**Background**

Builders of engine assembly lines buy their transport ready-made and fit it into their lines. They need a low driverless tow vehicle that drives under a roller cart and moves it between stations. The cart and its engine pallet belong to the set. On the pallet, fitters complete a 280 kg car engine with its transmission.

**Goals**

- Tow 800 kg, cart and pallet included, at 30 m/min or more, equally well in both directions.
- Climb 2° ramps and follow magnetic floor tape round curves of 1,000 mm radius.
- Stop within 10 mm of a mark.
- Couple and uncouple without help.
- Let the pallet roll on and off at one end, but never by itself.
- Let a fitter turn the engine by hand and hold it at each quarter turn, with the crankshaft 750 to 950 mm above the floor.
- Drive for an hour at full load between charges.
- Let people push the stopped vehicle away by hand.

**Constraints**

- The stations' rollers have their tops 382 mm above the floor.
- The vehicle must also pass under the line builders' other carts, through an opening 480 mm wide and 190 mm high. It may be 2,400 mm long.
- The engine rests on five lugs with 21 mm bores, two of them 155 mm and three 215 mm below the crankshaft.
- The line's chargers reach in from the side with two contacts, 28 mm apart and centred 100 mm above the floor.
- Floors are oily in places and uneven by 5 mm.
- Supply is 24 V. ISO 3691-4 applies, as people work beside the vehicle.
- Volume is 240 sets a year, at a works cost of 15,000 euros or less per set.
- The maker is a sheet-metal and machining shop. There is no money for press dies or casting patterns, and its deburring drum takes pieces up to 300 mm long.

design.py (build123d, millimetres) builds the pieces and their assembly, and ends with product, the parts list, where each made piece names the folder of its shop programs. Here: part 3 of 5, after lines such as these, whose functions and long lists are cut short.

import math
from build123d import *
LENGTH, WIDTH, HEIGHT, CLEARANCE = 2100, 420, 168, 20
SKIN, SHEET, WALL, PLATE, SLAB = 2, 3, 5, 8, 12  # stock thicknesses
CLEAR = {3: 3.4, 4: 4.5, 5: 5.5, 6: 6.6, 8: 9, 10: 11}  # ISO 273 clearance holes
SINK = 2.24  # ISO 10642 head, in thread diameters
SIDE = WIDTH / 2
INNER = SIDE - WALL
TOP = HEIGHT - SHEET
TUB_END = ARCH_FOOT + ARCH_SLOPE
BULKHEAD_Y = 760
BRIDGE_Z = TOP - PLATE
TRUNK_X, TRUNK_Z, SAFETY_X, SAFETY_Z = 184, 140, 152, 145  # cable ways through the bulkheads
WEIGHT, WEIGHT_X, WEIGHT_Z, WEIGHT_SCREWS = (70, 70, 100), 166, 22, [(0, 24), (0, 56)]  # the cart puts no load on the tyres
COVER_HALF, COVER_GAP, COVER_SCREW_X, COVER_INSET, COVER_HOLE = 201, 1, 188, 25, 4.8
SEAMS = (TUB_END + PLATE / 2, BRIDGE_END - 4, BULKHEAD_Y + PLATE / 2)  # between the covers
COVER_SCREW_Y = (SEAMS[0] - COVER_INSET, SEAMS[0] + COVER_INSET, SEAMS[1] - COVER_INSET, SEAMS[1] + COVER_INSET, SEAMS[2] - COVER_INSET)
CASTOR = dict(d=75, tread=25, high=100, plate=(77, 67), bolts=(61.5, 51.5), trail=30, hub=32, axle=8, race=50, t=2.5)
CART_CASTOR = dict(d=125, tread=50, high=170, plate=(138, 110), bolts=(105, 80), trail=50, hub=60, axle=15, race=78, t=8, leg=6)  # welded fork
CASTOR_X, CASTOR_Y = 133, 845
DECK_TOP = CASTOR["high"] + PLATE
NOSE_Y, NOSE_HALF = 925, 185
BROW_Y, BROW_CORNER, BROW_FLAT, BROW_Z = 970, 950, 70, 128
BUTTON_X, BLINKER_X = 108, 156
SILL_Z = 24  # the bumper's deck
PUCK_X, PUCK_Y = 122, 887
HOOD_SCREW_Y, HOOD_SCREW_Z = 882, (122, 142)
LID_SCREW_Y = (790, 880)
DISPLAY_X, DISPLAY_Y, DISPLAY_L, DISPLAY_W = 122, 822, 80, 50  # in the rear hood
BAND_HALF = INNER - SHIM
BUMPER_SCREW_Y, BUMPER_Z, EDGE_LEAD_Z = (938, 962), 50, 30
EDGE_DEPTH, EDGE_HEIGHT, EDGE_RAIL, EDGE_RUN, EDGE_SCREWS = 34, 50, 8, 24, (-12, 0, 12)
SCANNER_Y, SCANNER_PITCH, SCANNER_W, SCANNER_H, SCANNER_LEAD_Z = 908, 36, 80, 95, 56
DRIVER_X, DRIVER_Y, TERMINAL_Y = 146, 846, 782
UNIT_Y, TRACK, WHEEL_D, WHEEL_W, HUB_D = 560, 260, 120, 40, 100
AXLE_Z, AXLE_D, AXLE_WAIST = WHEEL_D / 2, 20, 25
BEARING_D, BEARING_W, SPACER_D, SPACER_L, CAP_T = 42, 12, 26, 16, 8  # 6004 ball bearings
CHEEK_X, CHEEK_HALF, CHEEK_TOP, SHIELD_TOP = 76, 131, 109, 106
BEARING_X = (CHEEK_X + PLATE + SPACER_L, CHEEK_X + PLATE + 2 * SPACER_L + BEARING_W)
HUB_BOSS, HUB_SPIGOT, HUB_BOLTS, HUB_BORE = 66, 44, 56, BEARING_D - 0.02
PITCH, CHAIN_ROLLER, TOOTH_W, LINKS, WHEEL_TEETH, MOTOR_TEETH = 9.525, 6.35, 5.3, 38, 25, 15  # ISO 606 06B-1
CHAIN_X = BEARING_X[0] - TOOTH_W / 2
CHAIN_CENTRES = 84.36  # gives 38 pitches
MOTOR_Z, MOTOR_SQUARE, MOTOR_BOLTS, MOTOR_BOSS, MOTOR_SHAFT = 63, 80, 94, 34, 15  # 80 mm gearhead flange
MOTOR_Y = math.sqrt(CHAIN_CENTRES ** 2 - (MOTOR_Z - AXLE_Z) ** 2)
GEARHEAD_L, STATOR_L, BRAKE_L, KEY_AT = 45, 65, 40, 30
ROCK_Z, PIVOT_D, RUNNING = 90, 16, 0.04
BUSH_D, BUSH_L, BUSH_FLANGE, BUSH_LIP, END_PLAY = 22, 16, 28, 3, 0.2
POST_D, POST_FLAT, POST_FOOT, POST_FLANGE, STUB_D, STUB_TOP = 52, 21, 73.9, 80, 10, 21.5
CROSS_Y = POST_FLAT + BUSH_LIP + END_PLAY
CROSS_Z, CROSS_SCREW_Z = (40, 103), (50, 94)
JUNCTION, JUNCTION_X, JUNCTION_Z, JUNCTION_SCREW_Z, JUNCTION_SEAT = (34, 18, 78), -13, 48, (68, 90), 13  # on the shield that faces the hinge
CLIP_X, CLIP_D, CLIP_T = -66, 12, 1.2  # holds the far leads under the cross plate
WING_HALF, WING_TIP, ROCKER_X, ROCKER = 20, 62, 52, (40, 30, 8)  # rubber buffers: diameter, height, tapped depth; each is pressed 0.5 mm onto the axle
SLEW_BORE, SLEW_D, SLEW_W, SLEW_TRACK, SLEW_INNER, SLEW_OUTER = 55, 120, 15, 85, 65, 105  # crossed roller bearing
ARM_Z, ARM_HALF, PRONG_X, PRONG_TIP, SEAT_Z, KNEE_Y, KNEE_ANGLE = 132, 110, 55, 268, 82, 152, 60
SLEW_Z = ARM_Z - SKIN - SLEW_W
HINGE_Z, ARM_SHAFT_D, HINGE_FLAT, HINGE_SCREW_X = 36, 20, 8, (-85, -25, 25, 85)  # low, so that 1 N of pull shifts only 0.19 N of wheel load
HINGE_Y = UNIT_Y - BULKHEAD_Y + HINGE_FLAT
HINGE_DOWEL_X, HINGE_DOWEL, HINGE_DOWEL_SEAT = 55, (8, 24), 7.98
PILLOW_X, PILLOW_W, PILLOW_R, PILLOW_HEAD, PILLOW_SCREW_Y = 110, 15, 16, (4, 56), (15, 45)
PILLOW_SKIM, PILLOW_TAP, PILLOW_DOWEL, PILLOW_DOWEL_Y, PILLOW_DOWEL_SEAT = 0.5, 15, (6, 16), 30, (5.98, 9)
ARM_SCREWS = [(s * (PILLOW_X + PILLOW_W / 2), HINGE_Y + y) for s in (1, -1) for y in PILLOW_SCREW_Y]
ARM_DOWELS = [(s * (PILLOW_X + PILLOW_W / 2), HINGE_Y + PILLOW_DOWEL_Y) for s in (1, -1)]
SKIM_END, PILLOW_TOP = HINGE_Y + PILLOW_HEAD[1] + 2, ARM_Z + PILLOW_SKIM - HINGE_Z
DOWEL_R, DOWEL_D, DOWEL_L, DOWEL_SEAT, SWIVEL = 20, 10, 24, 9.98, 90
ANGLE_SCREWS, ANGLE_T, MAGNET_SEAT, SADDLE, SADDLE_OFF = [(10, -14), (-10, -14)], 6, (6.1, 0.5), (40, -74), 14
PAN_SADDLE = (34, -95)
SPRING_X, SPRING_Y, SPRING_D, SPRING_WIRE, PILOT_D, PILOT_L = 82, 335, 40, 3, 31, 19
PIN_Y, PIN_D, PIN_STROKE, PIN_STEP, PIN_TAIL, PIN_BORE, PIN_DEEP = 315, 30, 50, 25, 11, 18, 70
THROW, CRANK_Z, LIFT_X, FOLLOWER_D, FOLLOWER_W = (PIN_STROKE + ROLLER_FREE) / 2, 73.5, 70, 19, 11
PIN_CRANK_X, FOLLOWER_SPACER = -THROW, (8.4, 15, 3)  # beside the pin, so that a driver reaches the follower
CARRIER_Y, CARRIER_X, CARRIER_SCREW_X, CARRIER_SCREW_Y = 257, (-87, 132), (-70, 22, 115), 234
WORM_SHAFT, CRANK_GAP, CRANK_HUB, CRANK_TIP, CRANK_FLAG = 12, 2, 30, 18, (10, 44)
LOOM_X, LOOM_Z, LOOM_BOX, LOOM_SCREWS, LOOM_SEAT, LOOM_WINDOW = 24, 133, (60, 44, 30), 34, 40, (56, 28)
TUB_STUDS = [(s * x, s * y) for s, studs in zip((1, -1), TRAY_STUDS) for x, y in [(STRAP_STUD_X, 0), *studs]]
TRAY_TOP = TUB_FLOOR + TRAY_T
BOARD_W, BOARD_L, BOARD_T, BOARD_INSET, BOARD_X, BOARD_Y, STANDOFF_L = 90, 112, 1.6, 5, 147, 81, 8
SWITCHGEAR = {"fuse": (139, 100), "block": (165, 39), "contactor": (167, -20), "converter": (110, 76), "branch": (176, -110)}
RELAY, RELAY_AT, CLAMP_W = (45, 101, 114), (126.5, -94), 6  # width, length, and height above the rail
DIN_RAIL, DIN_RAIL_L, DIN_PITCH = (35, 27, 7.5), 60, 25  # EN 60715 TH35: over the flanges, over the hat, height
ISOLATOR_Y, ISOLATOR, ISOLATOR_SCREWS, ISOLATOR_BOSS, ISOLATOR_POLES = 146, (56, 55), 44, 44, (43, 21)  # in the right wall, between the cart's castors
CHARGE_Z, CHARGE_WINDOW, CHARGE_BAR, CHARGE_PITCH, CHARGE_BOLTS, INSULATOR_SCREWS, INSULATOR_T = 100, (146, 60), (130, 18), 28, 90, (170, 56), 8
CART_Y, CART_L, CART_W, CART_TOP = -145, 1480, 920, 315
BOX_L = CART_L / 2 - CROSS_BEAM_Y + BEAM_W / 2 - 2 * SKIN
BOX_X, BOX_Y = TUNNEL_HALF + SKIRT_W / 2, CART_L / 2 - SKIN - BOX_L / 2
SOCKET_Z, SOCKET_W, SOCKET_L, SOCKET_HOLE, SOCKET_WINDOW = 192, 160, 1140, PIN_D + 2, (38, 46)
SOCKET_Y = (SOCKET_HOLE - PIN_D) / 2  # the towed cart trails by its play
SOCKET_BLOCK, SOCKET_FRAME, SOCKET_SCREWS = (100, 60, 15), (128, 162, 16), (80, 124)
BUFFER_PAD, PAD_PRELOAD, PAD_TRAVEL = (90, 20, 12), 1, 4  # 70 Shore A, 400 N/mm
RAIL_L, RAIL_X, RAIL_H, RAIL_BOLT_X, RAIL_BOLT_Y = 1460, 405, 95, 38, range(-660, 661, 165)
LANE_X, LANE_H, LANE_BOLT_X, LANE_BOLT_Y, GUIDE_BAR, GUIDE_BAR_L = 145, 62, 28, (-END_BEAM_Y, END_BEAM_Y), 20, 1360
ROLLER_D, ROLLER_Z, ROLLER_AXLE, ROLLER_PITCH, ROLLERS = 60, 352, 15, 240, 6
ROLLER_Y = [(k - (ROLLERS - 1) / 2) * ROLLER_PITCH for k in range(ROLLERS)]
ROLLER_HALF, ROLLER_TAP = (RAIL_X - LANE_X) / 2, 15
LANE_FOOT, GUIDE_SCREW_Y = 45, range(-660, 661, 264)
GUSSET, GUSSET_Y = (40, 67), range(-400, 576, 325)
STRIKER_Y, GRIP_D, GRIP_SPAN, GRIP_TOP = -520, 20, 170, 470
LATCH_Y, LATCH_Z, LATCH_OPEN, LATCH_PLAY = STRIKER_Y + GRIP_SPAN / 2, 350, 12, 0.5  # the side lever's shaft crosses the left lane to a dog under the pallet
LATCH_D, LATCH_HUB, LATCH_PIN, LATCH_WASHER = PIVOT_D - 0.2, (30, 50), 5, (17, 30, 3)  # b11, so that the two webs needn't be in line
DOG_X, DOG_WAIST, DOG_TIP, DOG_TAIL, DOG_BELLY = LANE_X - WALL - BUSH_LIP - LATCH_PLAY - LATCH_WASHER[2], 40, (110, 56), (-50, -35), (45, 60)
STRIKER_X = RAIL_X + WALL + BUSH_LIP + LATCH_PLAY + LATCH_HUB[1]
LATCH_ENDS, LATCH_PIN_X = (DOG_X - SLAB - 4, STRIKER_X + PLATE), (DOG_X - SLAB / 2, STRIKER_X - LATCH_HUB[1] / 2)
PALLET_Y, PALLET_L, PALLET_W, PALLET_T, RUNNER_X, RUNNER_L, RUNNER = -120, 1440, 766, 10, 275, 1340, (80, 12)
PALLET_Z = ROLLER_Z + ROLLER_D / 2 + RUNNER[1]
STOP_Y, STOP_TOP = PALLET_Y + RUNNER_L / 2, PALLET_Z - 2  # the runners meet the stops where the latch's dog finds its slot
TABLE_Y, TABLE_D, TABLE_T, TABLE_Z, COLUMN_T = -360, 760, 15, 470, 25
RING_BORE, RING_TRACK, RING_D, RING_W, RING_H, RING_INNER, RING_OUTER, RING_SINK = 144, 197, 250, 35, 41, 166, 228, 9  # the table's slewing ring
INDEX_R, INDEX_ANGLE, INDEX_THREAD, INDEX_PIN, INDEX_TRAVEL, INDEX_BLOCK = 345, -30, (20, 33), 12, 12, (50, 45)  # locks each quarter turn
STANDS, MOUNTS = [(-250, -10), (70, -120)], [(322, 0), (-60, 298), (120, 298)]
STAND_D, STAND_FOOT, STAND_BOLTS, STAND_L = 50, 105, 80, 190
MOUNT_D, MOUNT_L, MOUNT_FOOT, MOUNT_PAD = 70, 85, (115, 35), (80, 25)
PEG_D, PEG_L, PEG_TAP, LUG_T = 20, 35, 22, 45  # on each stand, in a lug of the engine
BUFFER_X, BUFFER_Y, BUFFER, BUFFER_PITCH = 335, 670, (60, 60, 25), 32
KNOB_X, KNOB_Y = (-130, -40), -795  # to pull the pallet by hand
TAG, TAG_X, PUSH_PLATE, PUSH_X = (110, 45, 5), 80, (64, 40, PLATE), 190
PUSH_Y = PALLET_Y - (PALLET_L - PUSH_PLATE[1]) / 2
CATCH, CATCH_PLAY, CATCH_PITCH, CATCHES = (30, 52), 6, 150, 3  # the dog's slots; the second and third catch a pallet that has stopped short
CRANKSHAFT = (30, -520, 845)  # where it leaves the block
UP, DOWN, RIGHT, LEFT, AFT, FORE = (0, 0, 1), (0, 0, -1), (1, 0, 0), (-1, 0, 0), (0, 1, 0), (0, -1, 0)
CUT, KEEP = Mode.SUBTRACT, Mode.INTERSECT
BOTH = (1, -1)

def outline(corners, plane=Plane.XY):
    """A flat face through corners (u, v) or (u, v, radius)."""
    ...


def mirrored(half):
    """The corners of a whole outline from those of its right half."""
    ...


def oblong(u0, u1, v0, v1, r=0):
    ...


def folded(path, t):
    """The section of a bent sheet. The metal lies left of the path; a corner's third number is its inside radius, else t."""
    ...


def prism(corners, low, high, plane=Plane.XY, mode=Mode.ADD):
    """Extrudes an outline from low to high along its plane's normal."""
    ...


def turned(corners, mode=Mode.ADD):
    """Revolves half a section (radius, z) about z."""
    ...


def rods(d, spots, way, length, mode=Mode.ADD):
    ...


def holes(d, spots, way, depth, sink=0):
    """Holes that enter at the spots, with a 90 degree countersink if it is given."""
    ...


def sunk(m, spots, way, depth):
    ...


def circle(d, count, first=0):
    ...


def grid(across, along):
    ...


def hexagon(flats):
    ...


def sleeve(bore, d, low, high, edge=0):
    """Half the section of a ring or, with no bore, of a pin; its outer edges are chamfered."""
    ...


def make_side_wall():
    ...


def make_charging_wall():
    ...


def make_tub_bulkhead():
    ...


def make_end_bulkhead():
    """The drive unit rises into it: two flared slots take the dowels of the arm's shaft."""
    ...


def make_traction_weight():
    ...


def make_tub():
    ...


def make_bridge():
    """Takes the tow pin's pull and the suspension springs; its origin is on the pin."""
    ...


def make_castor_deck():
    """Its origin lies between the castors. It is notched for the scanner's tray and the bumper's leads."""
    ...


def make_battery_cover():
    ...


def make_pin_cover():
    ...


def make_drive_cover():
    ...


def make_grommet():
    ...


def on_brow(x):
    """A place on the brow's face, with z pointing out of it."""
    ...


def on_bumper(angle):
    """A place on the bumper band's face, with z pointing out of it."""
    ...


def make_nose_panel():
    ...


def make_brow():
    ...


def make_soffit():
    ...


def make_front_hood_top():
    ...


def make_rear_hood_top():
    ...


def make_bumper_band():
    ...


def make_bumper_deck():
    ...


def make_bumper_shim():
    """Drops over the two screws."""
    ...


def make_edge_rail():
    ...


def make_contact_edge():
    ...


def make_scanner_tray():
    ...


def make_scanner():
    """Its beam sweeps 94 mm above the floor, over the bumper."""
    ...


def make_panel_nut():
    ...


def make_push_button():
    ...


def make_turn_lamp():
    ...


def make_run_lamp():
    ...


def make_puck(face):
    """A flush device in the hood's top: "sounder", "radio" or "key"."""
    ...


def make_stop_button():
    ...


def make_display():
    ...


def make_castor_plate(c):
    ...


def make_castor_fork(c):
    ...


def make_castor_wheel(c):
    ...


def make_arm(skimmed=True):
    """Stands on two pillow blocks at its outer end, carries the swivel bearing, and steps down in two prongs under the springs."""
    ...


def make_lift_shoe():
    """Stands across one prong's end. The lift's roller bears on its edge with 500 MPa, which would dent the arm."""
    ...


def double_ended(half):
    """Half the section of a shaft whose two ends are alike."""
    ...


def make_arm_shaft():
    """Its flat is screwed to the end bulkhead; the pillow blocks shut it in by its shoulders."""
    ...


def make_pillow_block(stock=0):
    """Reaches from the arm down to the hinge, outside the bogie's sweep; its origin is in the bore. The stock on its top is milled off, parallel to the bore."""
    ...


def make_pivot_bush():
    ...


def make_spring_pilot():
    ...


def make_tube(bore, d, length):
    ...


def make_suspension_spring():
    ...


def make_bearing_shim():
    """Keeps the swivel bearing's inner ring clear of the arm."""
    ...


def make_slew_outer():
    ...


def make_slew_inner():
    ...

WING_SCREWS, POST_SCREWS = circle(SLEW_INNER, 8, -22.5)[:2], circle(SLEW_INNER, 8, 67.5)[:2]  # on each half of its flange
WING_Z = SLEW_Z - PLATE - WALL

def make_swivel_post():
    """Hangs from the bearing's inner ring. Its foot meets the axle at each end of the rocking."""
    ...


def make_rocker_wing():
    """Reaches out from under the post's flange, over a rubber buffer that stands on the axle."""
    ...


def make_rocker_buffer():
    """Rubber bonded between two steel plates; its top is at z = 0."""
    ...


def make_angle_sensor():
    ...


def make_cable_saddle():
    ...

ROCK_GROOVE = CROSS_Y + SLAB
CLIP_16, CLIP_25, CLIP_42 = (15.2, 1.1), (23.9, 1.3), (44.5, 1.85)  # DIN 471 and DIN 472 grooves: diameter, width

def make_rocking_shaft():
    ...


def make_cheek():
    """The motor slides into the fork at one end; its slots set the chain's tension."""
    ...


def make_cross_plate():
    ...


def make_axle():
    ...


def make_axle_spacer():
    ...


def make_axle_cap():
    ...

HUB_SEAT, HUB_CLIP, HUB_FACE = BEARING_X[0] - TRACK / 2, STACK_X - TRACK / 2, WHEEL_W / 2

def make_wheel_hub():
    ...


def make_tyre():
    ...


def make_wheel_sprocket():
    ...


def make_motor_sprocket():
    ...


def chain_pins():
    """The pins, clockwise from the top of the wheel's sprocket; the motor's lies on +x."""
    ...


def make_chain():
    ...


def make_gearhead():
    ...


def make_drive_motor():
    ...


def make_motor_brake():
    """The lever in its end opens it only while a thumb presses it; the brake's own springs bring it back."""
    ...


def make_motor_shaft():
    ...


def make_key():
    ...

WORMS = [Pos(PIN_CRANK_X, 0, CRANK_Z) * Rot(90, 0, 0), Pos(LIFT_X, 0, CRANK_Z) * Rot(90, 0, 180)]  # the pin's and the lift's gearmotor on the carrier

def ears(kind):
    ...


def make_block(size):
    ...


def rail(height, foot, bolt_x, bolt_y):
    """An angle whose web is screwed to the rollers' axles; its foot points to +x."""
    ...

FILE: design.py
def make_inner_rail():
    with BuildPart() as angle:
        rail(LANE_H, LANE_FOOT, LANE_BOLT_X, LANE_BOLT_Y)
        holes(BUSH_D, [(0, LATCH_Y, LATCH_Z - CART_TOP)], RIGHT, WALL)  # H7 for the latch's bush
    return angle.part


def make_rail_gusset():
    wide, high = GUSSET
    with BuildPart() as gusset:
        prism([(WALL + 1, 0), (wide, 0), (wide, WALL), (WALL, high), (0, high), (0, WALL + 1)], -WALL / 2, WALL / 2, Plane.XZ)
    return gusset.part


def make_roller():
    r, end = ROLLER_D / 2, ROLLER_HALF
    with BuildPart() as roller:
        turned(double_ended([(r, end - 31), (r - 1, end - 30), (r, end - 29), (r, end - 9), (r - 4, end - 5), (11, end - 5), (11, end - 0.2), (ROLLER_AXLE / 2 + 0.05, end - 0.2)]))
    return roller.part


def make_roller_axle():
    with BuildPart() as axle:
        Cylinder(ROLLER_AXLE / 2, 2 * ROLLER_HALF)
        for s in BOTH:
            holes(8, [(0, 0, s * ROLLER_HALF)], (0, 0, -s), ROLLER_TAP)
    return axle.part


def make_striker():
    """The latch's lever. Its weight holds the dog up with 2 N m; a station's ramp under its paddle, or 25 N at the grip, lifts it and frees the pallet."""
    half = GRIP_SPAN / 2
    with BuildPart() as plate:
        prism([(half + 20, 85, 8), (half - 20, 85, 8), (half - 20, -20, 8), (20 - half, -20, 8), (20 - half, 85, 8), (-half - 20, 85, 8), (-half - 20, -85, 8),
               (-half - 90, -85, 8), (-half - 90, -145, 8), (20 - half, -145, 8), (20 - half, -90, 8), (half + 20, -90, 8)], -PLATE, 0, Plane.YZ)
        holes(CLEAR[8], [(0, s * half, 65) for s in BOTH], LEFT, PLATE)
        holes(PIVOT_D + 0.2, [(0, LATCH_Y - STRIKER_Y, LATCH_Z - CART_TOP)], LEFT, PLATE)
    return plate.part


def make_latch_hub():
    d, length = LATCH_HUB
    with BuildPart() as hub:
        turned(sleeve(PIVOT_D, d, 0, length, 0.5))
        holes(LATCH_PIN, [(0, d / 2, length / 2)], FORE, d)
    return hub.part


def make_latch_shaft():
    with BuildPart() as shaft:
        turned(sleeve(0, LATCH_D, *LATCH_ENDS, 1))
        holes(LATCH_PIN, [(0, PIVOT_D / 2, x) for x in LATCH_PIN_X], FORE, PIVOT_D)
    return shaft.part


def make_latch_dog():
    """The pallet rides over its back. Pushed from behind, its tip presses its tail onto the rail's foot; its belly ends the opening there."""
    (reach, top), waist, foot, tilt = DOG_TIP, DOG_WAIST / 2, CART_TOP + WALL - LATCH_Z, math.radians(LATCH_OPEN)
    belly = [(y, foot / math.cos(tilt) + y * math.tan(tilt), 3) for y in DOG_BELLY]
    with BuildPart() as dog:
        prism([*[(y, foot, 3) for y in DOG_TAIL], (-waist, -waist, 10), *belly, (reach, top / 2, 5), (reach, top, 2), (waist, waist, 10),
               (-waist, waist, 10), (DOG_TAIL[0], -waist / 2, 5)], 0, SLAB)
        holes(PIVOT_D, [(0, 0, 0)], UP, SLAB)
        holes(LATCH_PIN, [(0, waist, SLAB / 2)], FORE, waist - foot)
    return dog.part


def make_grip():
    """A moulded bow handle, held by screws into its two feet."""
    half, rise = GRIP_SPAN / 2 - 14, GRIP_TOP - CART_TOP - 65 - 28
    with BuildPart() as grip:
        prism(folded(mirrored([(-half, -14), (-half, 20, 30), (-half / 3, rise + 10, 30)]), 28), -GRIP_D, 0, Plane.YZ)
        fillet(grip.edges().group_by(Axis.X)[0], 6)
        holes(8, [(0, s * GRIP_SPAN / 2, 0) for s in BOTH], LEFT, 15)
    return grip.part


# ---------------------------------------------------------------- pallet and engine

INDEX_SPOTS = circle(2 * INDEX_R, 4, INDEX_ANGLE)
BUFFER_BOLTS = [(x + s * BUFFER_PITCH / 2, y) for x, y in grid(2 * BUFFER_X, 2 * BUFFER_Y) for s in BOTH]
PUSH_SCREW_X = [x + u for x, u in grid(2 * PUSH_X, BUFFER_PITCH)]
FOOT_BOLTS = [(x + u, y + v) for x, y in STANDS for u, v in circle(STAND_BOLTS, 4, 45)]


def make_pallet_plate():
    first = CART_Y + LATCH_Y + DOG_TIP[0] + CATCH_PLAY - CATCH[1] / 2 - PALLET_Y
    with BuildPart() as plate:
        prism(oblong(-PALLET_W / 2, PALLET_W / 2, -PALLET_L / 2, PALLET_L / 2, 20), 0, PALLET_T)
        with BuildSketch():
            with Locations(*[(-DOG_X + SLAB / 2, first + k * CATCH_PITCH) for k in range(CATCHES)]):
                RectangleRounded(*CATCH, 3)
        extrude(amount=PALLET_T, mode=CUT)
        holes(10, [(x, KNOB_Y - PALLET_Y, 0) for x in KNOB_X], UP, PALLET_T)
        holes(8, [(x, PUSH_Y - PALLET_Y, 0) for x in PUSH_SCREW_X], UP, PALLET_T)
        holes(8, [(x, TABLE_Y - PALLET_Y + y, 0) for x, y in circle(RING_INNER, 8)], UP, PALLET_T)
        holes(10, [(x, y, 0) for x, y in BUFFER_BOLTS], UP, PALLET_T)
    return plate.part


def make_pallet_runner():
    return make_block((RUNNER[0], RUNNER_L, RUNNER[1]))


def make_pallet_buffer():
    with BuildPart() as block:
        add(make_block(BUFFER))
        holes(CLEAR[10], [(s * BUFFER_PITCH / 2, 0, 0) for s in BOTH], UP, BUFFER[2])
    return block.part


def make_push_plate():
    """Flush with the pallet's front edge, for a station's pusher."""
    with BuildPart() as plate:
        with BuildSketch():
            RectangleRounded(*PUSH_PLATE[:2], 3)
        extrude(amount=PUSH_PLATE[2])
        holes(CLEAR[8], [(s * BUFFER_PITCH / 2, 0, 0) for s in BOTH], UP, PUSH_PLATE[2])
    return plate.part


def make_table_column():
    with BuildPart() as column:
        turned(sleeve(RING_BORE - 8, RING_TRACK, 0, COLUMN_T))
        holes(CLEAR[8], [(x, y, 0) for x, y in circle(RING_INNER, 8)], UP, COLUMN_T)
    return column.part


def make_table_inner_ring():
    r, mid, spots = RING_TRACK / 2, RING_H / 2, [(x, y, RING_W) for x, y in circle(RING_INNER, 8)]
    with BuildPart() as ring:
        turned([(RING_BORE / 2, 0), (r, 0), (r, mid - 6), (r + 6, mid), (r, mid + 6), (r, RING_W), (RING_BORE / 2, RING_W)])
        holes(CLEAR[8], spots, DOWN, RING_W)
        holes(14.5, spots, DOWN, RING_SINK)
    return ring.part


def make_table_outer_ring():
    r, mid = RING_TRACK / 2 + 0.05, RING_H / 2
    with BuildPart() as ring:
        turned([*sleeve(2 * r, RING_D, RING_H - RING_W, RING_H, 1), (r, mid + 6), (r + 6, mid), (r, mid - 6)])
        holes(8, [(x, y, RING_H) for x, y in circle(RING_OUTER, 8)], DOWN, 20)
    return ring.part


def make_table():
    with BuildPart() as table:
        turned(sleeve(0, TABLE_D, 0, TABLE_T))
        sunk(8, [(x, y, TABLE_T) for x, y in circle(RING_OUTER, 8)], DOWN, TABLE_T)
        holes(8, [(x, y, 0) for x, y in FOOT_BOLTS], UP, TABLE_T)
        holes(INDEX_THREAD[0], [(*INDEX_SPOTS[0], 0)], UP, TABLE_T)
    return table.part


def make_index_block():
    with BuildPart() as block:
        turned(sleeve(0, INDEX_BLOCK[0], 0, INDEX_BLOCK[1]))
        holes(INDEX_PIN + 1, [(0, 0, INDEX_BLOCK[1])], DOWN, INDEX_TRAVEL + 6, INDEX_PIN + 4)
    return block.part


def make_index_body():
    with BuildPart() as body:
        rods(INDEX_THREAD[0], [(0, 0, 0)], DOWN, INDEX_THREAD[1])
        prism(hexagon(22), 0, 10)
        holes(INDEX_PIN + 0.06, [(0, 0, 10)], DOWN, INDEX_THREAD[1] + 10)
    return body.part


def make_index_plunger():
    r, tip = INDEX_PIN / 2, -INDEX_THREAD[1] - INDEX_TRAVEL
    with BuildPart() as plunger:
        turned([(0, tip), (r - 1, tip), (r, tip + 1), (r, 10), (10, 10), (10, 22, 8), (16.5, 29, 4), (16.5, 42, 9), (0, 42)])
    return plunger.part


def make_stand_foot():
    with BuildPart() as foot:
        turned(sleeve(0, STAND_FOOT, 0, TABLE_T))
        holes(CLEAR[8], [(x, y, 0) for x, y in circle(STAND_BOLTS, 4, 45)], UP, TABLE_T)
    return foot.part


def pegged(d, length, peg):
    """Half the section of a post with a peg on top."""
    top = length + peg
    return [(0, top), (PEG_D / 2 - 3, top), (PEG_D / 2, top - 6), (PEG_D / 2, length), (d / 2, length), (d / 2, 0), (0, 0)]


ENGINE_STAND, MOUNT_STAND = pegged(STAND_D, STAND_L, PEG_L), pegged(MOUNT_D, MOUNT_L, MOUNT_PAD[1] + PEG_L)
MOUNT_FLARE = [(MOUNT_D / 2 + 6, MOUNT_FOOT[1]), (MOUNT_D / 2 + 12, 16), (MOUNT_FOOT[0] / 2, 6)]


def make_post(section):
    with BuildPart() as post:
        turned(section)
        holes(8, [(0, 0, section[0][1])], DOWN, PEG_TAP)
    return post.part


def make_engine_stand():
    return make_post(ENGINE_STAND)


def make_mount_stand():
    return make_post(MOUNT_STAND)


def make_mount_foot():
    with BuildPart() as foot:
        turned([(0, MOUNT_FOOT[1]), *MOUNT_FLARE, (MOUNT_FOOT[0] / 2, 0), (0, 0)])
    return foot.part


def make_mount_pad():
    return make_tube(PEG_D + 0.2, *MOUNT_PAD)


def make_pull_knob():
    with BuildPart() as knob:
        turned([(0, -PALLET_T), (4, -PALLET_T), (5, 1 - PALLET_T), (5, 0), (16, 0), (14, 12), (28, 22, 5), (28, 42, 12), (0, 42)])
    return knob.part


ENGINE_FOOT = TABLE_Z + 2 * TABLE_T + STAND_L - CRANKSHAFT[2]
MOUNT_SEAT = TABLE_Z + TABLE_T + MOUNT_FOOT[1] + MOUNT_L + MOUNT_PAD[1] - CRANKSHAFT[2]
SEATS = [(x - CRANKSHAFT[0], y + TABLE_Y - CRANKSHAFT[1], z) for row, z in ((STANDS, ENGINE_FOOT), (MOUNTS, MOUNT_SEAT)) for x, y in row]  # the last two under the transmission
BOLTED = [(x, y, z + LUG_T) for x, y, z in (SEATS[0], SEATS[2])]
BLOCK_L, HEAD_L, BANK = 450, 380, 30  # a V6 with its banks this far from upright; the load
PULLEYS = [(0, 0, 170), (-110, 125, 150), (100, 150, 170), (250, 0, 125), (-250, 60, 70), (245, 185, 90), (125, -45, 70)]  # x, z, diameter
HOSES = [(44, (-150, 300, 330), (-300, 260, 350), (-345, 230, 520), (-250, 200, 620), (-100, 200, 560)),
         (34, (200, 60, 440), (345, 20, 470), (385, 10, 300), (350, 10, 125), (180, 60, 150)),
         (22, (-180, 20, 20), (-215, -75, -20), (-225, -85, -200), (-215, -80, -340))]  # diameter, corners
PIPES = [(14, (-310, -20, 215), (-260, -40, 280), (-190, -45, 345), (0, -45, 325), (30, -7, 325), (70, -7, 325)),
         (16, (-140, -8, -20), (-140, -8, -70), (-125, -60, -150), (20, -60, -175), (200, -60, -170))]


def bank_plane(s):
    return Plane((0, 0, 0), x_dir=(math.cos(math.radians(BANK)), 0, -s * math.sin(math.radians(BANK))), z_dir=FORE)


def hose(d, *corners):
    with BuildLine() as line:
        FilletPolyline(*corners, radius=min(1.6 * d, 55))
    with BuildSketch(Plane(corners[0], z_dir=Vector(corners[1]) - Vector(corners[0]))) as section:
        Circle(d / 2)
    sweep(section.sketch, path=line.line)


def make_engine_block():
    with BuildPart() as block:
        prism(mirrored([(170, ENGINE_FOOT + 25, 30), (190, 40, 30), (150, 345, 20)]), -BLOCK_L, 0, Plane.XZ)
        prism(oblong(-150, 130, 100, 380, 30), ENGINE_FOOT - 70, ENGINE_FOOT + 30)  # sump
        for s in BOTH:
            prism(oblong(-100, 100, 60, 390, 15), -HEAD_L, 0, bank_plane(s))  # bank and head
            prism(oblong(-85, 85, 370, 460, 35), 15 - HEAD_L, -15, bank_plane(s))  # cam cover
            rods(40, [bank_plane(s).from_local_coords((0, 450, -y)) for y in (85, 190, 295)], bank_plane(s).y_dir, 35)  # coils
        prism(oblong(-125, 125, 320, 590, 60), -HEAD_L, -60, Plane.XZ)  # intake plenum
        for y in (85, 190, 295):
            prism(oblong(-145, 145, 420, 610, 70), -y - 55, -y, Plane.XZ)  # runners
        rods(95, [(-60, -20, 450), (110, 10, 520)], AFT, 90)  # throttle body and filler
        rods(140, [(-250, 0, 60)], AFT, 170)  # alternator
        rods(100, [(245, 0, 185), (232, 0, 0)], AFT, 120)  # pumps
        for x, y, _ in SEATS[:3]:  # mounting arms
            prism(oblong(min(x, 0) - 35, max(x, 0) + 35, y - 32, y + 32, 12), ENGINE_FOOT, ENGINE_FOOT + LUG_T)
        rods(130, SEATS[2:3], UP, 20)  # engine mount
        rods(60, SEATS[2:3], UP, ENGINE_FOOT - MOUNT_SEAT)
        holes(PEG_D + 1, SEATS[:3], UP, PEG_L + 3)
        holes(CLEAR[8], BOLTED, DOWN, LUG_T)
        holes(22, BOLTED, UP, ENGINE_FOOT - MOUNT_SEAT)
        for x, z, d in PULLEYS:
            rods(d, [(x, -45, z)], AFT, 28)
            holes(d - 20, [(x, -45, z)], AFT, 10)
            rods(36, [(x, -35, z)], AFT, 35)
        for run in HOSES:
            hose(*run)
    return block.part


def make_timing_cover():
    with BuildPart() as lid:
        prism(oblong(-80, 80, 290, 420, 40), 0, 22)
        fillet(lid.edges().group_by(Axis.Z)[-1], 8)
        with Locations((0, 355, 22)), GridLocations(30, 0, 4, 1):
            Box(6, 80, 8)  # ribs
    return lid.part


def make_compressor():
    with BuildPart() as body:
        turned([(0, 0), (48, 0, 6), (48, 30), (54, 30), (54, 45), (48, 45), (48, 100), (54, 100), (54, 115), (48, 115), (48, 150, 15), (0, 150)])
    return body.part


def make_engine_pipe(run):
    with BuildPart() as pipe:
        hose(*run)
    return pipe.part


def make_transmission():
    with BuildPart() as case:
        turned([(0, 0), (205, 0), (205, 25), (190, 25), (160, 170, 60), (150, 560), (90, 620), (45, 660), (0, 660)])
        for z in range(220, 560, 80):
            turned(sleeve(0, 328, z, z + 12))  # ribs
        prism(oblong(-120, 120, 60, 180, 20), 175, 500)  # oil pan
        lugs = [(x, -z, y - BLOCK_L) for x, y, z in SEATS[3:]]
        rods(60, lugs, FORE, 70)
        holes(PEG_D + 1, lugs, FORE, PEG_L + 3)
    return case.part


def make_exhaust():
    with BuildPart() as pipe:
        hose(64, (-160, 330, 150), (-320, 330, 150), (-320, 380, -130), (-320, 560, -140))
        for start, way, section in (((-320, 340, 94), (0, 50, -280), [(0, 0), (36, 0), (62, 35, 20), (62, 125, 20), (36, 160), (0, 160)]),
                                    ((-320, 540, -140), AFT, [(0, 0), (36, 0), (60, 45, 20), (60, 190, 20), (27, 250), (27, 450), (46, 470), (46, 530), (27, 550), (27, 580), (0, 580)])):
            revolve(outline(section, Plane(start, x_dir=RIGHT, z_dir=Vector(RIGHT).cross(Vector(way)))), Axis(start, way))  # catalysts
        split(bisect_by=Plane(bank_plane(-1).from_local_coords((-100, 0, 0)), z_dir=-bank_plane(-1).x_dir))  # its end lies on the bank
    return pipe.part


# ---------------------------------------------------------------- standard parts

def make_screw(standard, m, length):
    """The origin is on the face that bears on the work, or on top of a countersunk head or set screw."""
    r = m / 2
    cap, button = {3: 5.5, 4: 7, 5: 8.5, 6: 10, 8: 13, 10: 16}[m] / 2, {3: 5.7, 4: 7.6, 5: 9.5, 6: 10.5, 8: 14, 10: 17.5}[m] / 2
    head = {"ISO4762": [(r, 0), (cap, 0), (cap, 0.9 * m), (0.9 * cap, m)], "ISO7380": [(r, 0), (button, 0), (button, 0.1 * m), (0.75 * button, 0.38 * m), (0.42 * button, 0.55 * m)],
            "ISO10642": [(r, r - SINK * r), (SINK * r, 0)], "ISO4017": [(r, 0)], "ISO4026": [(r, 0)]}[standard]
    top = head[-1][1]
    with BuildPart() as screw:
        turned([(0, -length), (r - 0.1 * m, -length), (r, 0.1 * m - length), *head, (0, top)])
        if standard == "ISO4017":
            prism(hexagon(2 * cap), 0, 0.66 * m)
        else:
            prism(hexagon({"ISO4762": 0.8, "ISO4026": 0.5}.get(standard, 0.6) * m), top - 0.4 * m, top, mode=CUT)
    return screw.part


def make_nut(m, flats, height, collar=0):
    """A collar holds a nylon locking ring."""
    with BuildPart() as nut:
        prism(hexagon(flats), 0, height)
        if collar:
            turned([(0, height), (0.47 * flats, height), (0.4 * flats, height + collar), (0, height + collar)])
        holes(m, [(0, 0, 0)], UP, height + collar)
    return nut.part


def make_clinch_stud():
    with BuildPart() as stud:
        turned([(0, 0), (2.5, 0), (2.5, 15.4), (1.9, 16), (0, 16)])
    return stud.part


def make_clinch_nut():
    with BuildPart() as nut:
        turned([(2.5, -0.9), (3.2, -0.9), (3.2, 0), (4.35, 0), (4.35, 2), (2.5, 2)])
    return nut.part


def make_rivet():
    grip = 2 * SKIN + SHEET
    with BuildPart() as rivet:
        turned([(0, 3), (2.6, 2.3), (4.4, 0), (2.5, 0), (2.5, -grip), (4.4, -grip), (2.6, -grip - 2.3), (0, -grip - 3)])
    return rivet.part


def make_dowel(d, length):
    with BuildPart() as dowel:
        turned(sleeve(0, d, 0, length, d / 10))
    return dowel.part


def make_spring_pin(d, length):
    with BuildPart() as pin:
        turned(sleeve(0.6 * d, d, -length / 2, length / 2, d / 10))
        prism(oblong(0, d, -0.15, 0.15), -length, length, mode=CUT)
    return pin.part


def make_circlip(groove, width):
    """Sprung into its groove; a negative width makes one for a bore."""
    r = groove[0] / 2
    with BuildPart() as ring:
        turned(oblong(*sorted((r, r + width)), 0, groove[1] - 0.1))
        prism(oblong(-r / 6, r / 6, -2 * r, 0), 0, groove[1], mode=CUT)
        holes(abs(width) / 2, [Vector(0, -r - width / 2).rotate(Axis.Z, s * 18) for s in BOTH], UP, groove[1])
    return ring.part


# ---------------------------------------------------------------- places

def within(outer, *inner):
    return [a * b for a in outer for b in inner]


def facing(way, *spots):
    return [Plane(spot, z_dir=way).location for spot in spots]


def bearing_of(v):
    return math.degrees(math.atan2(v.Y, v.X))


ENDS = [Rot(0, 0, 0), Rot(0, 0, 180)]
GROMMETS = [(x, -y, z) for x, z in ((TRUNK_X, TRUNK_Z), (-TRUNK_X, TRUNK_Z), (SAFETY_X, SAFETY_Z)) for y in (TUB_END, BULKHEAD_Y)]
NOSES = within(ENDS, Pos(0, -NOSE_Y, 0))
PUCKS = within(ENDS, *[Pos(s * PUCK_X, -PUCK_Y, TOP + SKIN) for s in BOTH])
BUTTONS, BLINKERS = [within(NOSES, on_brow(x), on_brow(-x)) for x in (BUTTON_X, BLINKER_X)]
RUN_LAMPS = within(NOSES, on_brow(0))

UNITS = within(ENDS, Pos(0, -UNIT_Y, 0))
SADDLES = within(UNITS, *[Pos(*at) * Rot(0, 0, -90) for at in ((*SADDLE, ARM_Z + PLATE), (*PAN_SADDLE, CHEEK_TOP + SKIN))])
WEIGHTS = within(ENDS, *[Pos(s * WEIGHT_X, WEIGHT[1] / 2 - BULKHEAD_Y, WEIGHT_Z) for s in BOTH])
SIDES = within(UNITS, *ENDS)
MOTORS = within(SIDES, Plane((CHEEK_X, MOTOR_Y, MOTOR_Z), AFT, RIGHT).location)
STATORS = [place * Rot(0, 0, 90 * (k % 2)) for k, place in enumerate(MOTORS)]  # a quarter turn brings the near motor's gland toward the junction box
CHAINS = within(SIDES, Plane((CHAIN_X, 0, AXLE_Z), (0, MOTOR_Y, MOTOR_Z - AXLE_Z), RIGHT).location)
HUBS = within(CHAINS, Pos(0, 0, TRACK / 2 - CHAIN_X) * Rot(0, 0, bearing_of(chain_pins()[0])))
PINIONS = within(CHAINS, Pos(CHAIN_CENTRES, 0, 0) * Rot(0, 0, bearing_of(max(chain_pins(), key=lambda p: p.X) - Vector(CHAIN_CENTRES, 0))))
WHEEL_BEARINGS = within(HUBS, *[Pos(0, 0, x - TRACK / 2) for x in BEARING_X])
PINS = within(ENDS, Pos(0, -PIN_Y, 0))
CARRIERS = within(ENDS, Pos(0, -CARRIER_Y, 0))
JUNCTIONS = within(UNITS, Pos(JUNCTION_X, -CHEEK_HALF - SHEET, 0))
JUNCTION_SIDES = within(JUNCTIONS, Plane((JUNCTION[0] / 2, -JUNCTION[1] / 2, 0), AFT, RIGHT).location)
LEAD_CLIPS = within(UNITS, Pos(CLIP_X, CROSS_Y + SLAB / 2, CROSS_Z[0]) * Rot(180, 0, 0))
LOOM_BOXES = within(CARRIERS, Pos(LOOM_X, 0, LOOM_Z))
GEARBOXES = within(CARRIERS, *WORMS)
CRANK_SHAFTS = within(GEARBOXES, Rot(0, 0, -90))
CRANK_TIPS = within(CRANK_SHAFTS, Pos(-THROW, 0, WALL + CRANK_GAP + SLAB))
FOLLOWERS = [tip * Pos(0, 0, k % 2 * FOLLOWER_SPACER[2]) for k, tip in enumerate(CRANK_TIPS)]
CASTORS = [Pos(s * CASTOR_X, -e * CASTOR_Y, CASTOR["high"]) for e in BOTH for s in BOTH]
DRIVERS = within(ENDS, *[Pos(s * DRIVER_X, -DRIVER_Y, DECK_TOP) * Rot(0, 0, 90) for s in BOTH])
TERMINALS = within(ENDS, Pos(0, -TERMINAL_Y, DECK_TOP))
GEAR = {kind: Pos(x, y, TRAY_TOP) * Rot(0, 0, 90) for kind, (x, y) in SWITCHGEAR.items()}
RELAY_SEAT = Pos(*RELAY_AT, TRAY_TOP + DIN_RAIL[2])
BOARDS = [Pos(-BOARD_X, -s * BOARD_Y, TRAY_TOP + STANDOFF_L) for s in BOTH]
CHARGER = [Plane((INNER, 0, CHARGE_Z), AFT, RIGHT).location]
ISOLATORS = within(CHARGER, Pos(ISOLATOR_Y, 0, 0))
CHARGER_BOLTS = within(CHARGER, *[Pos(x, y, WALL) for x, y in grid(-CHARGE_BOLTS, CHARGE_PITCH) + grid(*INSULATOR_SCREWS)])
CHARGER_BACKS = within(CHARGER_BOLTS, Pos(0, 0, -WALL - INSULATOR_T) * Rot(180, 0, 0))
CART = within([Pos(0, CART_Y, 0)], *ENDS)
CART_REAR = CART[0] * Pos(0, CART_L / 2, 0)
CORNERS = [Pos(x, CART_Y + y, 0) for x, y in grid(2 * BOX_X, 2 * BOX_Y)]
CART_CASTORS = within(CORNERS, Pos(0, 0, CART_CASTOR["high"]))
TRAILING = within(CART_CASTORS, Rot(0, 0, -90))
SKIRTS = within(CORNERS, *within(ENDS, Pos(0, -BOX_L / 2, 0)))
RAIL_BOLTS = within(CART, *[Pos(x, y, CART_TOP + WALL) for x, row in ((LANE_X - LANE_BOLT_X, LANE_BOLT_Y), (RAIL_X + RAIL_BOLT_X, RAIL_BOLT_Y)) for y in row])
ROLLER_SEATS = within(CART, *facing(RIGHT, *[((RAIL_X + LANE_X) / 2, y, ROLLER_Z) for y in ROLLER_Y]))
LATCH = [Plane((0, CART_Y + LATCH_Y, LATCH_Z), FORE, LEFT).location]
LEVER = [Pos(-STRIKER_X, CART_Y + STRIKER_Y, CART_TOP)]
SOCKET = [Pos(0, SOCKET_Y - PIN_Y, SOCKET_Z + WALL)]
PADS = [*within(SOCKET, *[Pos(0, s * (SOCKET_BLOCK[1] + BUFFER_PAD[1]) / 2, 0) for s in BOTH]),
        *[Pos(s * RUNNER_X, STOP_Y + BUFFER_PAD[1] / 2, STOP_TOP - BUFFER_PAD[2]) for s in BOTH]]
PALLET_TOP = PALLET_Z + PALLET_T
RING = [Pos(0, TABLE_Y, TABLE_Z - RING_H)]
TABLE = [Pos(0, TABLE_Y, TABLE_Z + TABLE_T)]
MOUNT_FEET = within(TABLE, *[Pos(x, y) for x, y in MOUNTS])
INDEX = within(TABLE, Pos(*INDEX_SPOTS[0]))


def castor_axle(c):
    return Pos(0, c["trail"], c["d"] / 2 - c["high"]) * Rot(0, 90, 0)


def castor_bolts(c, way, z):
    return facing(way, *[(x, y, z) for y, x in grid(*c["bolts"])])


def ear_screws(kind):
    return [Pos(s * ears(kind) / 2, 0, SHEET) for s in BOTH]


# Screws and plain nuts that hold anything but a cover go in with medium threadlocker.
SCREWS = {"Cover screw": ("ISO10642", 4, 8), "Hood screw": ("ISO10642", 5, 10), "Bumper screw": ("ISO10642", 5, 12), "Edge screw": ("ISO7380", 5, 10),
          "Scanner screw": ("ISO10642", 4, 12), "Castor screw": ("ISO4762", 8, 10), "Pilot screw": ("ISO10642", 6, 16), "Arm screw": ("ISO4762", 6, 20),
          "Pillow screw": ("ISO4762", 6, 20), "Slew screw": ("ISO10642", 5, 20), "Post screw": ("ISO10642", 5, 20), "Angle sensor screw": ("ISO7380", 3, 10),
          "Saddle screw": ("ISO7380", 5, 8), "Cheek screw": ("ISO7380", 6, 20), "Motor screw": ("ISO4017", 6, 20), "Sprocket screw": ("ISO4762", 5, 16),
          "Sprocket set screw": ("ISO4026", 5, 8), "Axle screw": ("ISO10642", 8, 20), "Guard screw": ("ISO10642", 3, 6), "Shield screw": ("ISO7380", 4, 10),
          "Tape sensor screw": ("ISO7380", 4, 10), "Junction screw": ("ISO4762", 3, 16), "Housing screw": ("ISO10642", 8, 20), "Carrier screw": ("ISO10642", 5, 16),
          "Rod screw": ("ISO10642", 5, 16), "Gearbox screw": ("ISO10642", 5, 16), "Crank set screw": ("ISO4026", 5, 6), "Loom box screw": ("ISO4762", 4, 45),
          "Reader screw": ("ISO10642", 4, 12), "Deck screw": ("ISO7380", 4, 8), "Switchgear screw": ("ISO7380", 4, 8),
          "Board screw": ("ISO7380", 3, 6), "Charging screw": ("ISO10642", 5, 20), "Cart castor bolt": ("ISO4017", 10, 30),
          "Skirt bolt": ("ISO4017", 6, 10), "Rail bolt": ("ISO4017", 8, 16), "Grip screw": ("ISO4762", 8, 20), "Lid screw": ("ISO10642", 3, 8),
          "Weight screw": ("ISO4762", 8, 25), "Tray screw": ("ISO10642", 3, 10), "Isolator screw": ("ISO10642", 4, 16), "Relay rail screw": ("ISO7380", 4, 6),
          "Socket screw": ("ISO4762", 6, 12), "Roller screw": ("ISO7380", 8, 16), "Buffer bolt": ("ISO4017", 10, 35), "Column screw": ("ISO4762", 8, 60),
          "Table screw": ("ISO10642", 8, 30), "Foot screw": ("ISO4762", 8, 25), "Engine screw": ("ISO4762", 8, 30), "Wing screw": ("ISO4762", 5, 25),
          "Rocker screw": ("ISO7380", 8, 12), "Clip screw": ("ISO7380", 4, 10), "Guide bar screw": ("ISO7380", 6, 16), "Push plate screw": ("ISO7380", 8, 16)}
COUNT = {}


def lay(name, piece, places):
    """The copies of a piece; their number is kept for the lists in product."""
    COUNT[name] = len(places)
    return [place * piece for place in places]


def screws(name, places):
    return lay(name, make_screw(*SCREWS[name]), places)


def copies(*names, part=0, of=1):
    """The names of these pieces' copies, or of one equal share of them: an end, a side, a wheel."""
    return [f"{name}-{k + 1}" for name in names for k in range(part * COUNT[name] // of, (part + 1) * COUNT[name] // of)]


if __name__ == "__main__":
    assembly = Compound(children=[
        *lay("Side wall", make_side_wall(), [ENDS[1] * Pos(SIDE, 0, 0)]),  # Side wall
        *lay("Charging wall", make_charging_wall(), [Pos(SIDE, 0, 0)]),  # Charging wall
        *lay("Tub", make_tub(), [Pos(0, 0, 0)]),  # Tub
        *lay("Tub stud", make_clinch_stud(), [Pos(x, y, CLEARANCE) for x, y in TUB_STUDS]),  # Tub stud
        *lay("Tub bulkhead", make_tub_bulkhead(), within(ENDS, Pos(0, -TUB_END, 0))),  # Tub bulkhead
        *lay("End bulkhead", make_end_bulkhead(), within(ENDS, Pos(0, -BULKHEAD_Y, 0))),  # End bulkhead
        *lay("Bridge", make_bridge(), within(PINS, Pos(0, 0, BRIDGE_Z))),  # Bridge
        *lay("Castor deck", make_castor_deck(), within(ENDS, Pos(0, -CASTOR_Y, CASTOR["high"]))),  # Castor deck
        *lay("Traction weight", make_traction_weight(), WEIGHTS),  # Traction weight
        *screws("Weight screw", within(WEIGHTS, *facing(FORE, *[(x, -WEIGHT[1] / 2 - PLATE, z) for x, z in WEIGHT_SCREWS]))),  # Weight screw
        *lay("Grommet", make_grommet(), within(ENDS, *facing(FORE, *GROMMETS))),  # Grommet
        *lay("Battery cover", make_battery_cover(), [Pos(0, 0, TOP)]),  # Battery cover
        *lay("Pin cover", make_pin_cover(), within(ENDS, Pos(0, -(SEAMS[0] + SEAMS[1]) / 2, TOP))),  # Pin cover
        *lay("Drive cover", make_drive_cover(), within(ENDS, Pos(0, -(SEAMS[1] + SEAMS[2]) / 2, TOP))),  # Drive cover
        *screws("Cover screw", within(ENDS, *[Pos(s * COVER_SCREW_X, -y, HEIGHT) for s in BOTH for y in COVER_SCREW_Y])),  # Cover screw
        *lay("Castor plate", make_castor_plate(CASTOR), CASTORS),  # Castor plate
        *lay("Castor fork", make_castor_fork(CASTOR), CASTORS),  # Castor fork
        *lay("Castor wheel", make_castor_wheel(CASTOR), within(CASTORS, castor_axle(CASTOR))),  # Castor wheel
        *screws("Castor screw", within(CASTORS, *castor_bolts(CASTOR, DOWN, -CASTOR["t"]))),  # Castor screw
        *lay("Nose panel", make_nose_panel(), NOSES),  # Nose panel
        *lay("Brow", make_brow(), NOSES),  # Brow
        *lay("Soffit", make_soffit(), within(NOSES, Pos(0, 0, BROW_Z - SKIN))),  # Soffit
        *lay("Front hood top", make_front_hood_top(), [NOSES[0] * Pos(0, 0, TOP)]),  # Front hood top
        *lay("Rear hood top", make_rear_hood_top(), [NOSES[1] * Pos(0, 0, TOP)]),  # Rear hood top
        *screws("Lid screw", within(ENDS, *[Pos(s * COVER_SCREW_X, -y, TOP + SKIN) for s in BOTH for y in LID_SCREW_Y])),  # Lid screw
        *lay("Hood nut", make_clinch_nut(), within(ENDS, *[p for s in BOTH for p in facing((-s, 0, 0), *[(s * (INNER - SKIN), -HOOD_SCREW_Y, z) for z in HOOD_SCREW_Z])])),  # Hood nut
        *screws("Hood screw", within(ENDS, *[p for s in BOTH for p in facing((s, 0, 0), *[(s * SIDE, -HOOD_SCREW_Y, z) for z in HOOD_SCREW_Z])])),  # Hood screw
        *lay("Run lamp", make_run_lamp(), RUN_LAMPS),  # Run lamp
        *lay("Turn lamp", make_turn_lamp(), BLINKERS),  # Turn lamp
        *lay("Stop button", make_stop_button(), BUTTONS[0::2]),  # Stop button
        *lay("Start button", make_push_button(), BUTTONS[1::2]),  # Start button
        *lay("Sounder", make_puck("sounder"), PUCKS[1::2]),  # Sounder
        *lay("Radio", make_puck("radio"), [PUCKS[0]]),  # Radio
        *lay("Key switch", make_puck("key"), [PUCKS[2]]),  # Key switch
        *lay("Brow nut", make_panel_nut(), within(NOSES, *[on_brow(x) * Pos(0, 0, -SKIN) for x in (0, BUTTON_X, -BUTTON_X, BLINKER_X, -BLINKER_X)])),  # Brow nut
        *lay("Puck nut", make_panel_nut(), within(PUCKS, Pos(0, 0, -SKIN))),  # Puck nut
        *lay("Display", make_display(), [ENDS[1] * Pos(DISPLAY_X, -DISPLAY_Y, TOP + SKIN)]),  # Display
        *lay("Bumper band", make_bumper_band(), NOSES),  # Bumper band
        *lay("Bumper deck", make_bumper_deck(), within(NOSES, Pos(0, 0, SILL_Z - SHEET))),  # Bumper deck
        *lay("Bumper nut", make_clinch_nut(), within(ENDS, *[p for s in BOTH for p in facing((-s, 0, 0), *[(s * (BAND_HALF - SHEET), -y, BUMPER_Z) for y in BUMPER_SCREW_Y])])),  # Bumper nut
        *lay("Bumper shim", make_bumper_shim(), within(ENDS, *[Plane((x, -sum(BUMPER_SCREW_Y) / 2, BUMPER_Z), AFT, RIGHT).location for x in (BAND_HALF, -INNER)])),  # Bumper shim
        *screws("Bumper screw", within(ENDS, *[p for s in BOTH for p in facing((s, 0, 0), *[(s * SIDE, -y, BUMPER_Z) for y in BUMPER_SCREW_Y])])),  # Bumper screw
        *lay("Edge rail", make_edge_rail(), NOSES),  # Edge rail
        *lay("Contact edge", make_contact_edge(), NOSES),  # Contact edge
        *screws("Edge screw", within(NOSES, *[on_bumper(a) * Pos(0, 0, -SHEET) * Rot(180, 0, 0) for a in EDGE_SCREWS])),  # Edge screw
        *lay("Scanner tray", make_scanner_tray(), within(NOSES, Pos(0, 0, SILL_Z))),  # Scanner tray
        *lay("Scanner", make_scanner(), within(ENDS, Pos(0, -SCANNER_Y, SILL_Z + SKIN))),  # Scanner
        *screws("Scanner screw", within(ENDS, *facing(DOWN, *[(s * SCANNER_PITCH / 2, -SCANNER_Y, SILL_Z - SHEET) for s in BOTH]))),  # Scanner screw
        *lay("Arm", make_arm(), within(UNITS, Pos(0, 0, ARM_Z))),  # Arm
        *lay("Lift shoe", make_lift_shoe(), within(UNITS, Pos(0, PRONG_TIP, SEAT_Z))),  # Lift shoe
        *lay("Arm shaft", make_arm_shaft(), within(UNITS, Plane((0, HINGE_Y, HINGE_Z), UP, RIGHT).location)),  # Arm shaft
        *lay("Hinge dowel", make_dowel(*HINGE_DOWEL), within(ENDS, *facing(AFT, *[(s * HINGE_DOWEL_X, -BULKHEAD_Y - PLATE, HINGE_Z) for s in BOTH]))),  # Hinge dowel
        *screws("Arm screw", within(ENDS, *facing(FORE, *[(x, -BULKHEAD_Y - PLATE, HINGE_Z) for x in HINGE_SCREW_X]))),  # Arm screw
        *lay("Pillow block", make_pillow_block(), within(UNITS, *[Plane((s * (PILLOW_X + PILLOW_W / 2), HINGE_Y, HINGE_Z), AFT, RIGHT).location for s in BOTH])),  # Pillow block
        *lay("Hinge bush", make_pivot_bush(), within(UNITS, *[facing((-s, 0, 0), (s * PILLOW_X, HINGE_Y, HINGE_Z))[0] for s in BOTH])),  # Hinge bush
        *screws("Pillow screw", within(UNITS, *[Pos(x, y, ARM_Z + PLATE) for x, y in ARM_SCREWS])),  # Pillow screw
        *lay("Pillow dowel", make_dowel(*PILLOW_DOWEL), within(UNITS, *[Pos(x, y, HINGE_Z + PILLOW_TOP - PILLOW_DOWEL_SEAT[1]) for x, y in ARM_DOWELS])),  # Pillow dowel
        *lay("Suspension spring", make_suspension_spring(), within(ENDS, *[Pos(s * SPRING_X, -SPRING_Y, SEAT_Z + PLATE) for s in BOTH])),  # Suspension spring
        *lay("Spring pilot", make_spring_pilot(), within(ENDS, *[Pos(s * SPRING_X, -SPRING_Y, z) for z in (SEAT_Z + PLATE, BRIDGE_Z - PILOT_L) for s in BOTH])),  # Spring pilot
        *screws("Pilot screw", within(ENDS, *[facing(way, (s * SPRING_X, -SPRING_Y, z))[0] for way, z in ((DOWN, SEAT_Z), (UP, TOP)) for s in BOTH])),  # Pilot screw
        *lay("Bearing shim", make_bearing_shim(), within(UNITS, Pos(0, 0, ARM_Z - SKIN))),  # Bearing shim
        *lay("Slew outer ring", make_slew_outer(), within(UNITS, Pos(0, 0, SLEW_Z))),  # Slew outer ring
        *lay("Slew inner ring", make_slew_inner(), within(UNITS, Pos(0, 0, SLEW_Z))),  # Slew inner ring
        *screws("Slew screw", within(UNITS, *[Pos(x, y, ARM_Z + PLATE) for x, y in circle(SLEW_OUTER, 8)])),  # Slew screw
        *lay("Swivel post", make_swivel_post(), within(UNITS, Pos(0, 0, SLEW_Z))),  # Swivel post
        *screws("Post screw", within(SIDES, *facing(DOWN, *[(x, y, SLEW_Z - PLATE) for x, y in POST_SCREWS]))),  # Post screw
        *lay("Rocker wing", make_rocker_wing(), within(SIDES, Pos(0, 0, WING_Z))),  # Rocker wing
        *screws("Wing screw", within(SIDES, *facing(DOWN, *[(x, y, WING_Z) for x, y in WING_SCREWS]))),  # Wing screw
        *lay("Rocker buffer", make_rocker_buffer(), within(SIDES, Pos(ROCKER_X, 0, WING_Z))),  # Rocker buffer
        *screws("Rocker screw", within(SIDES, Pos(ROCKER_X, 0, WING_Z + WALL))),  # Rocker screw
        *lay("Swivel dowel", make_dowel(DOWEL_D, DOWEL_L), within(UNITS, Pos(0, DOWEL_R, SLEW_Z))),  # Swivel dowel
        *lay("Angle magnet", make_tube(0, 6, 3), within(UNITS, Pos(0, 0, SLEW_Z + STUB_TOP - MAGNET_SEAT[1]))),  # Angle magnet
        *lay("Angle sensor", make_angle_sensor(), within(UNITS, Pos(0, 0, ARM_Z + PLATE))),  # Angle sensor
        *screws("Angle sensor screw", within(UNITS, *[Pos(x, y, ARM_Z + PLATE + ANGLE_T) for x, y in ANGLE_SCREWS])),  # Angle sensor screw
        *lay("Cable saddle", make_cable_saddle(), SADDLES),  # Cable saddle
        *screws("Saddle screw", within(SADDLES, Pos(SADDLE_OFF, 0, 1.5))),  # Saddle screw
        *lay("Saddle nut", make_clinch_nut(), within(SADDLES[1::2], *facing(DOWN, (SADDLE_OFF, 0, -SKIN)))),  # Saddle nut
        *lay("Rocking bush", make_pivot_bush(), within(SIDES, *facing(AFT, (0, POST_FLAT, ROCK_Z)))),  # Rocking bush
        *lay("Rocking shaft", make_rocking_shaft(), within(UNITS, *facing(AFT, (0, 0, ROCK_Z)))),  # Rocking shaft
        *lay("Rocking circlip", make_circlip(CLIP_16, 2.6), within(SIDES, *facing(AFT, (0, ROCK_GROOVE, ROCK_Z)))),  # Rocking circlip
        *lay("Cheek", make_cheek(), within(SIDES, Pos(CHEEK_X, 0, 0))),  # Cheek
        *lay("Cross plate", make_cross_plate(), within(SIDES, Pos(0, CROSS_Y, 0))),  # Cross plate
        *screws("Cheek screw", within(SIDES, *facing(RIGHT, *[(CHEEK_X + PLATE, s * (CROSS_Y + SLAB / 2), z) for s in BOTH for z in CROSS_SCREW_Z]))),  # Cheek screw
        *lay("Axle", make_axle(), within(UNITS, *facing(RIGHT, (0, 0, AXLE_Z)))),  # Axle
        *lay("Axle spacer", make_axle_spacer(), within(WHEEL_BEARINGS, Pos(0, 0, -SPACER_L))),  # Axle spacer
        *lay("Axle cap", make_axle_cap(), within(HUBS, Pos(0, 0, HUB_CLIP))),  # Axle cap
        *screws("Axle screw", within(HUBS, Pos(0, 0, HUB_CLIP + CAP_T))),  # Axle screw
        *lay("Wheel bearing inner ring", make_tube(AXLE_D, 27, BEARING_W), WHEEL_BEARINGS),  # Wheel bearing inner ring
        *lay("Wheel bearing outer ring", make_tube(27.1, BEARING_D, BEARING_W), WHEEL_BEARINGS),  # Wheel bearing outer ring
        *lay("Wheel hub", make_wheel_hub(), HUBS),  # Wheel hub
        *lay("Tyre", make_tyre(), HUBS),  # Tyre
        *lay("Hub circlip", make_circlip(CLIP_42, -4.1), within(HUBS, Pos(0, 0, HUB_CLIP))),  # Hub circlip
        *lay("Wheel sprocket", make_wheel_sprocket(), within(HUBS, Pos(0, 0, HUB_SEAT - TOOTH_W / 2))),  # Wheel sprocket
        *screws("Sprocket screw", within(HUBS, *facing(DOWN, *[(x, y, HUB_SEAT - TOOTH_W) for x, y in circle(HUB_BOLTS, 4)]))),  # Sprocket screw
        *lay("Chain", make_chain(), CHAINS),  # Chain
        *lay("Gearhead", make_gearhead(), MOTORS),  # Gearhead
        *lay("Drive motor", make_drive_motor(), STATORS),  # Drive motor
        *lay("Motor brake", make_motor_brake(), STATORS),  # Motor brake
        *screws("Motor screw", within(MOTORS, *[Pos(x, y, PLATE) for x, y in circle(MOTOR_BOLTS, 4, 45)])),  # Motor screw
        *lay("Motor shaft", make_motor_shaft(), within(PINIONS, Pos(0, 0, CHEEK_X - CHAIN_X))),  # Motor shaft
        *lay("Motor key", make_key(), within(PINIONS, Pos(MOTOR_SHAFT / 2 - 3, 0, CHEEK_X - CHAIN_X + KEY_AT))),  # Motor key
        *lay("Motor sprocket", make_motor_sprocket(), PINIONS),  # Motor sprocket
        *screws("Sprocket set screw", within(PINIONS, *facing(RIGHT, (MOTOR_SHAFT / 2 + 10, 0, 12.5)))),  # Sprocket set screw
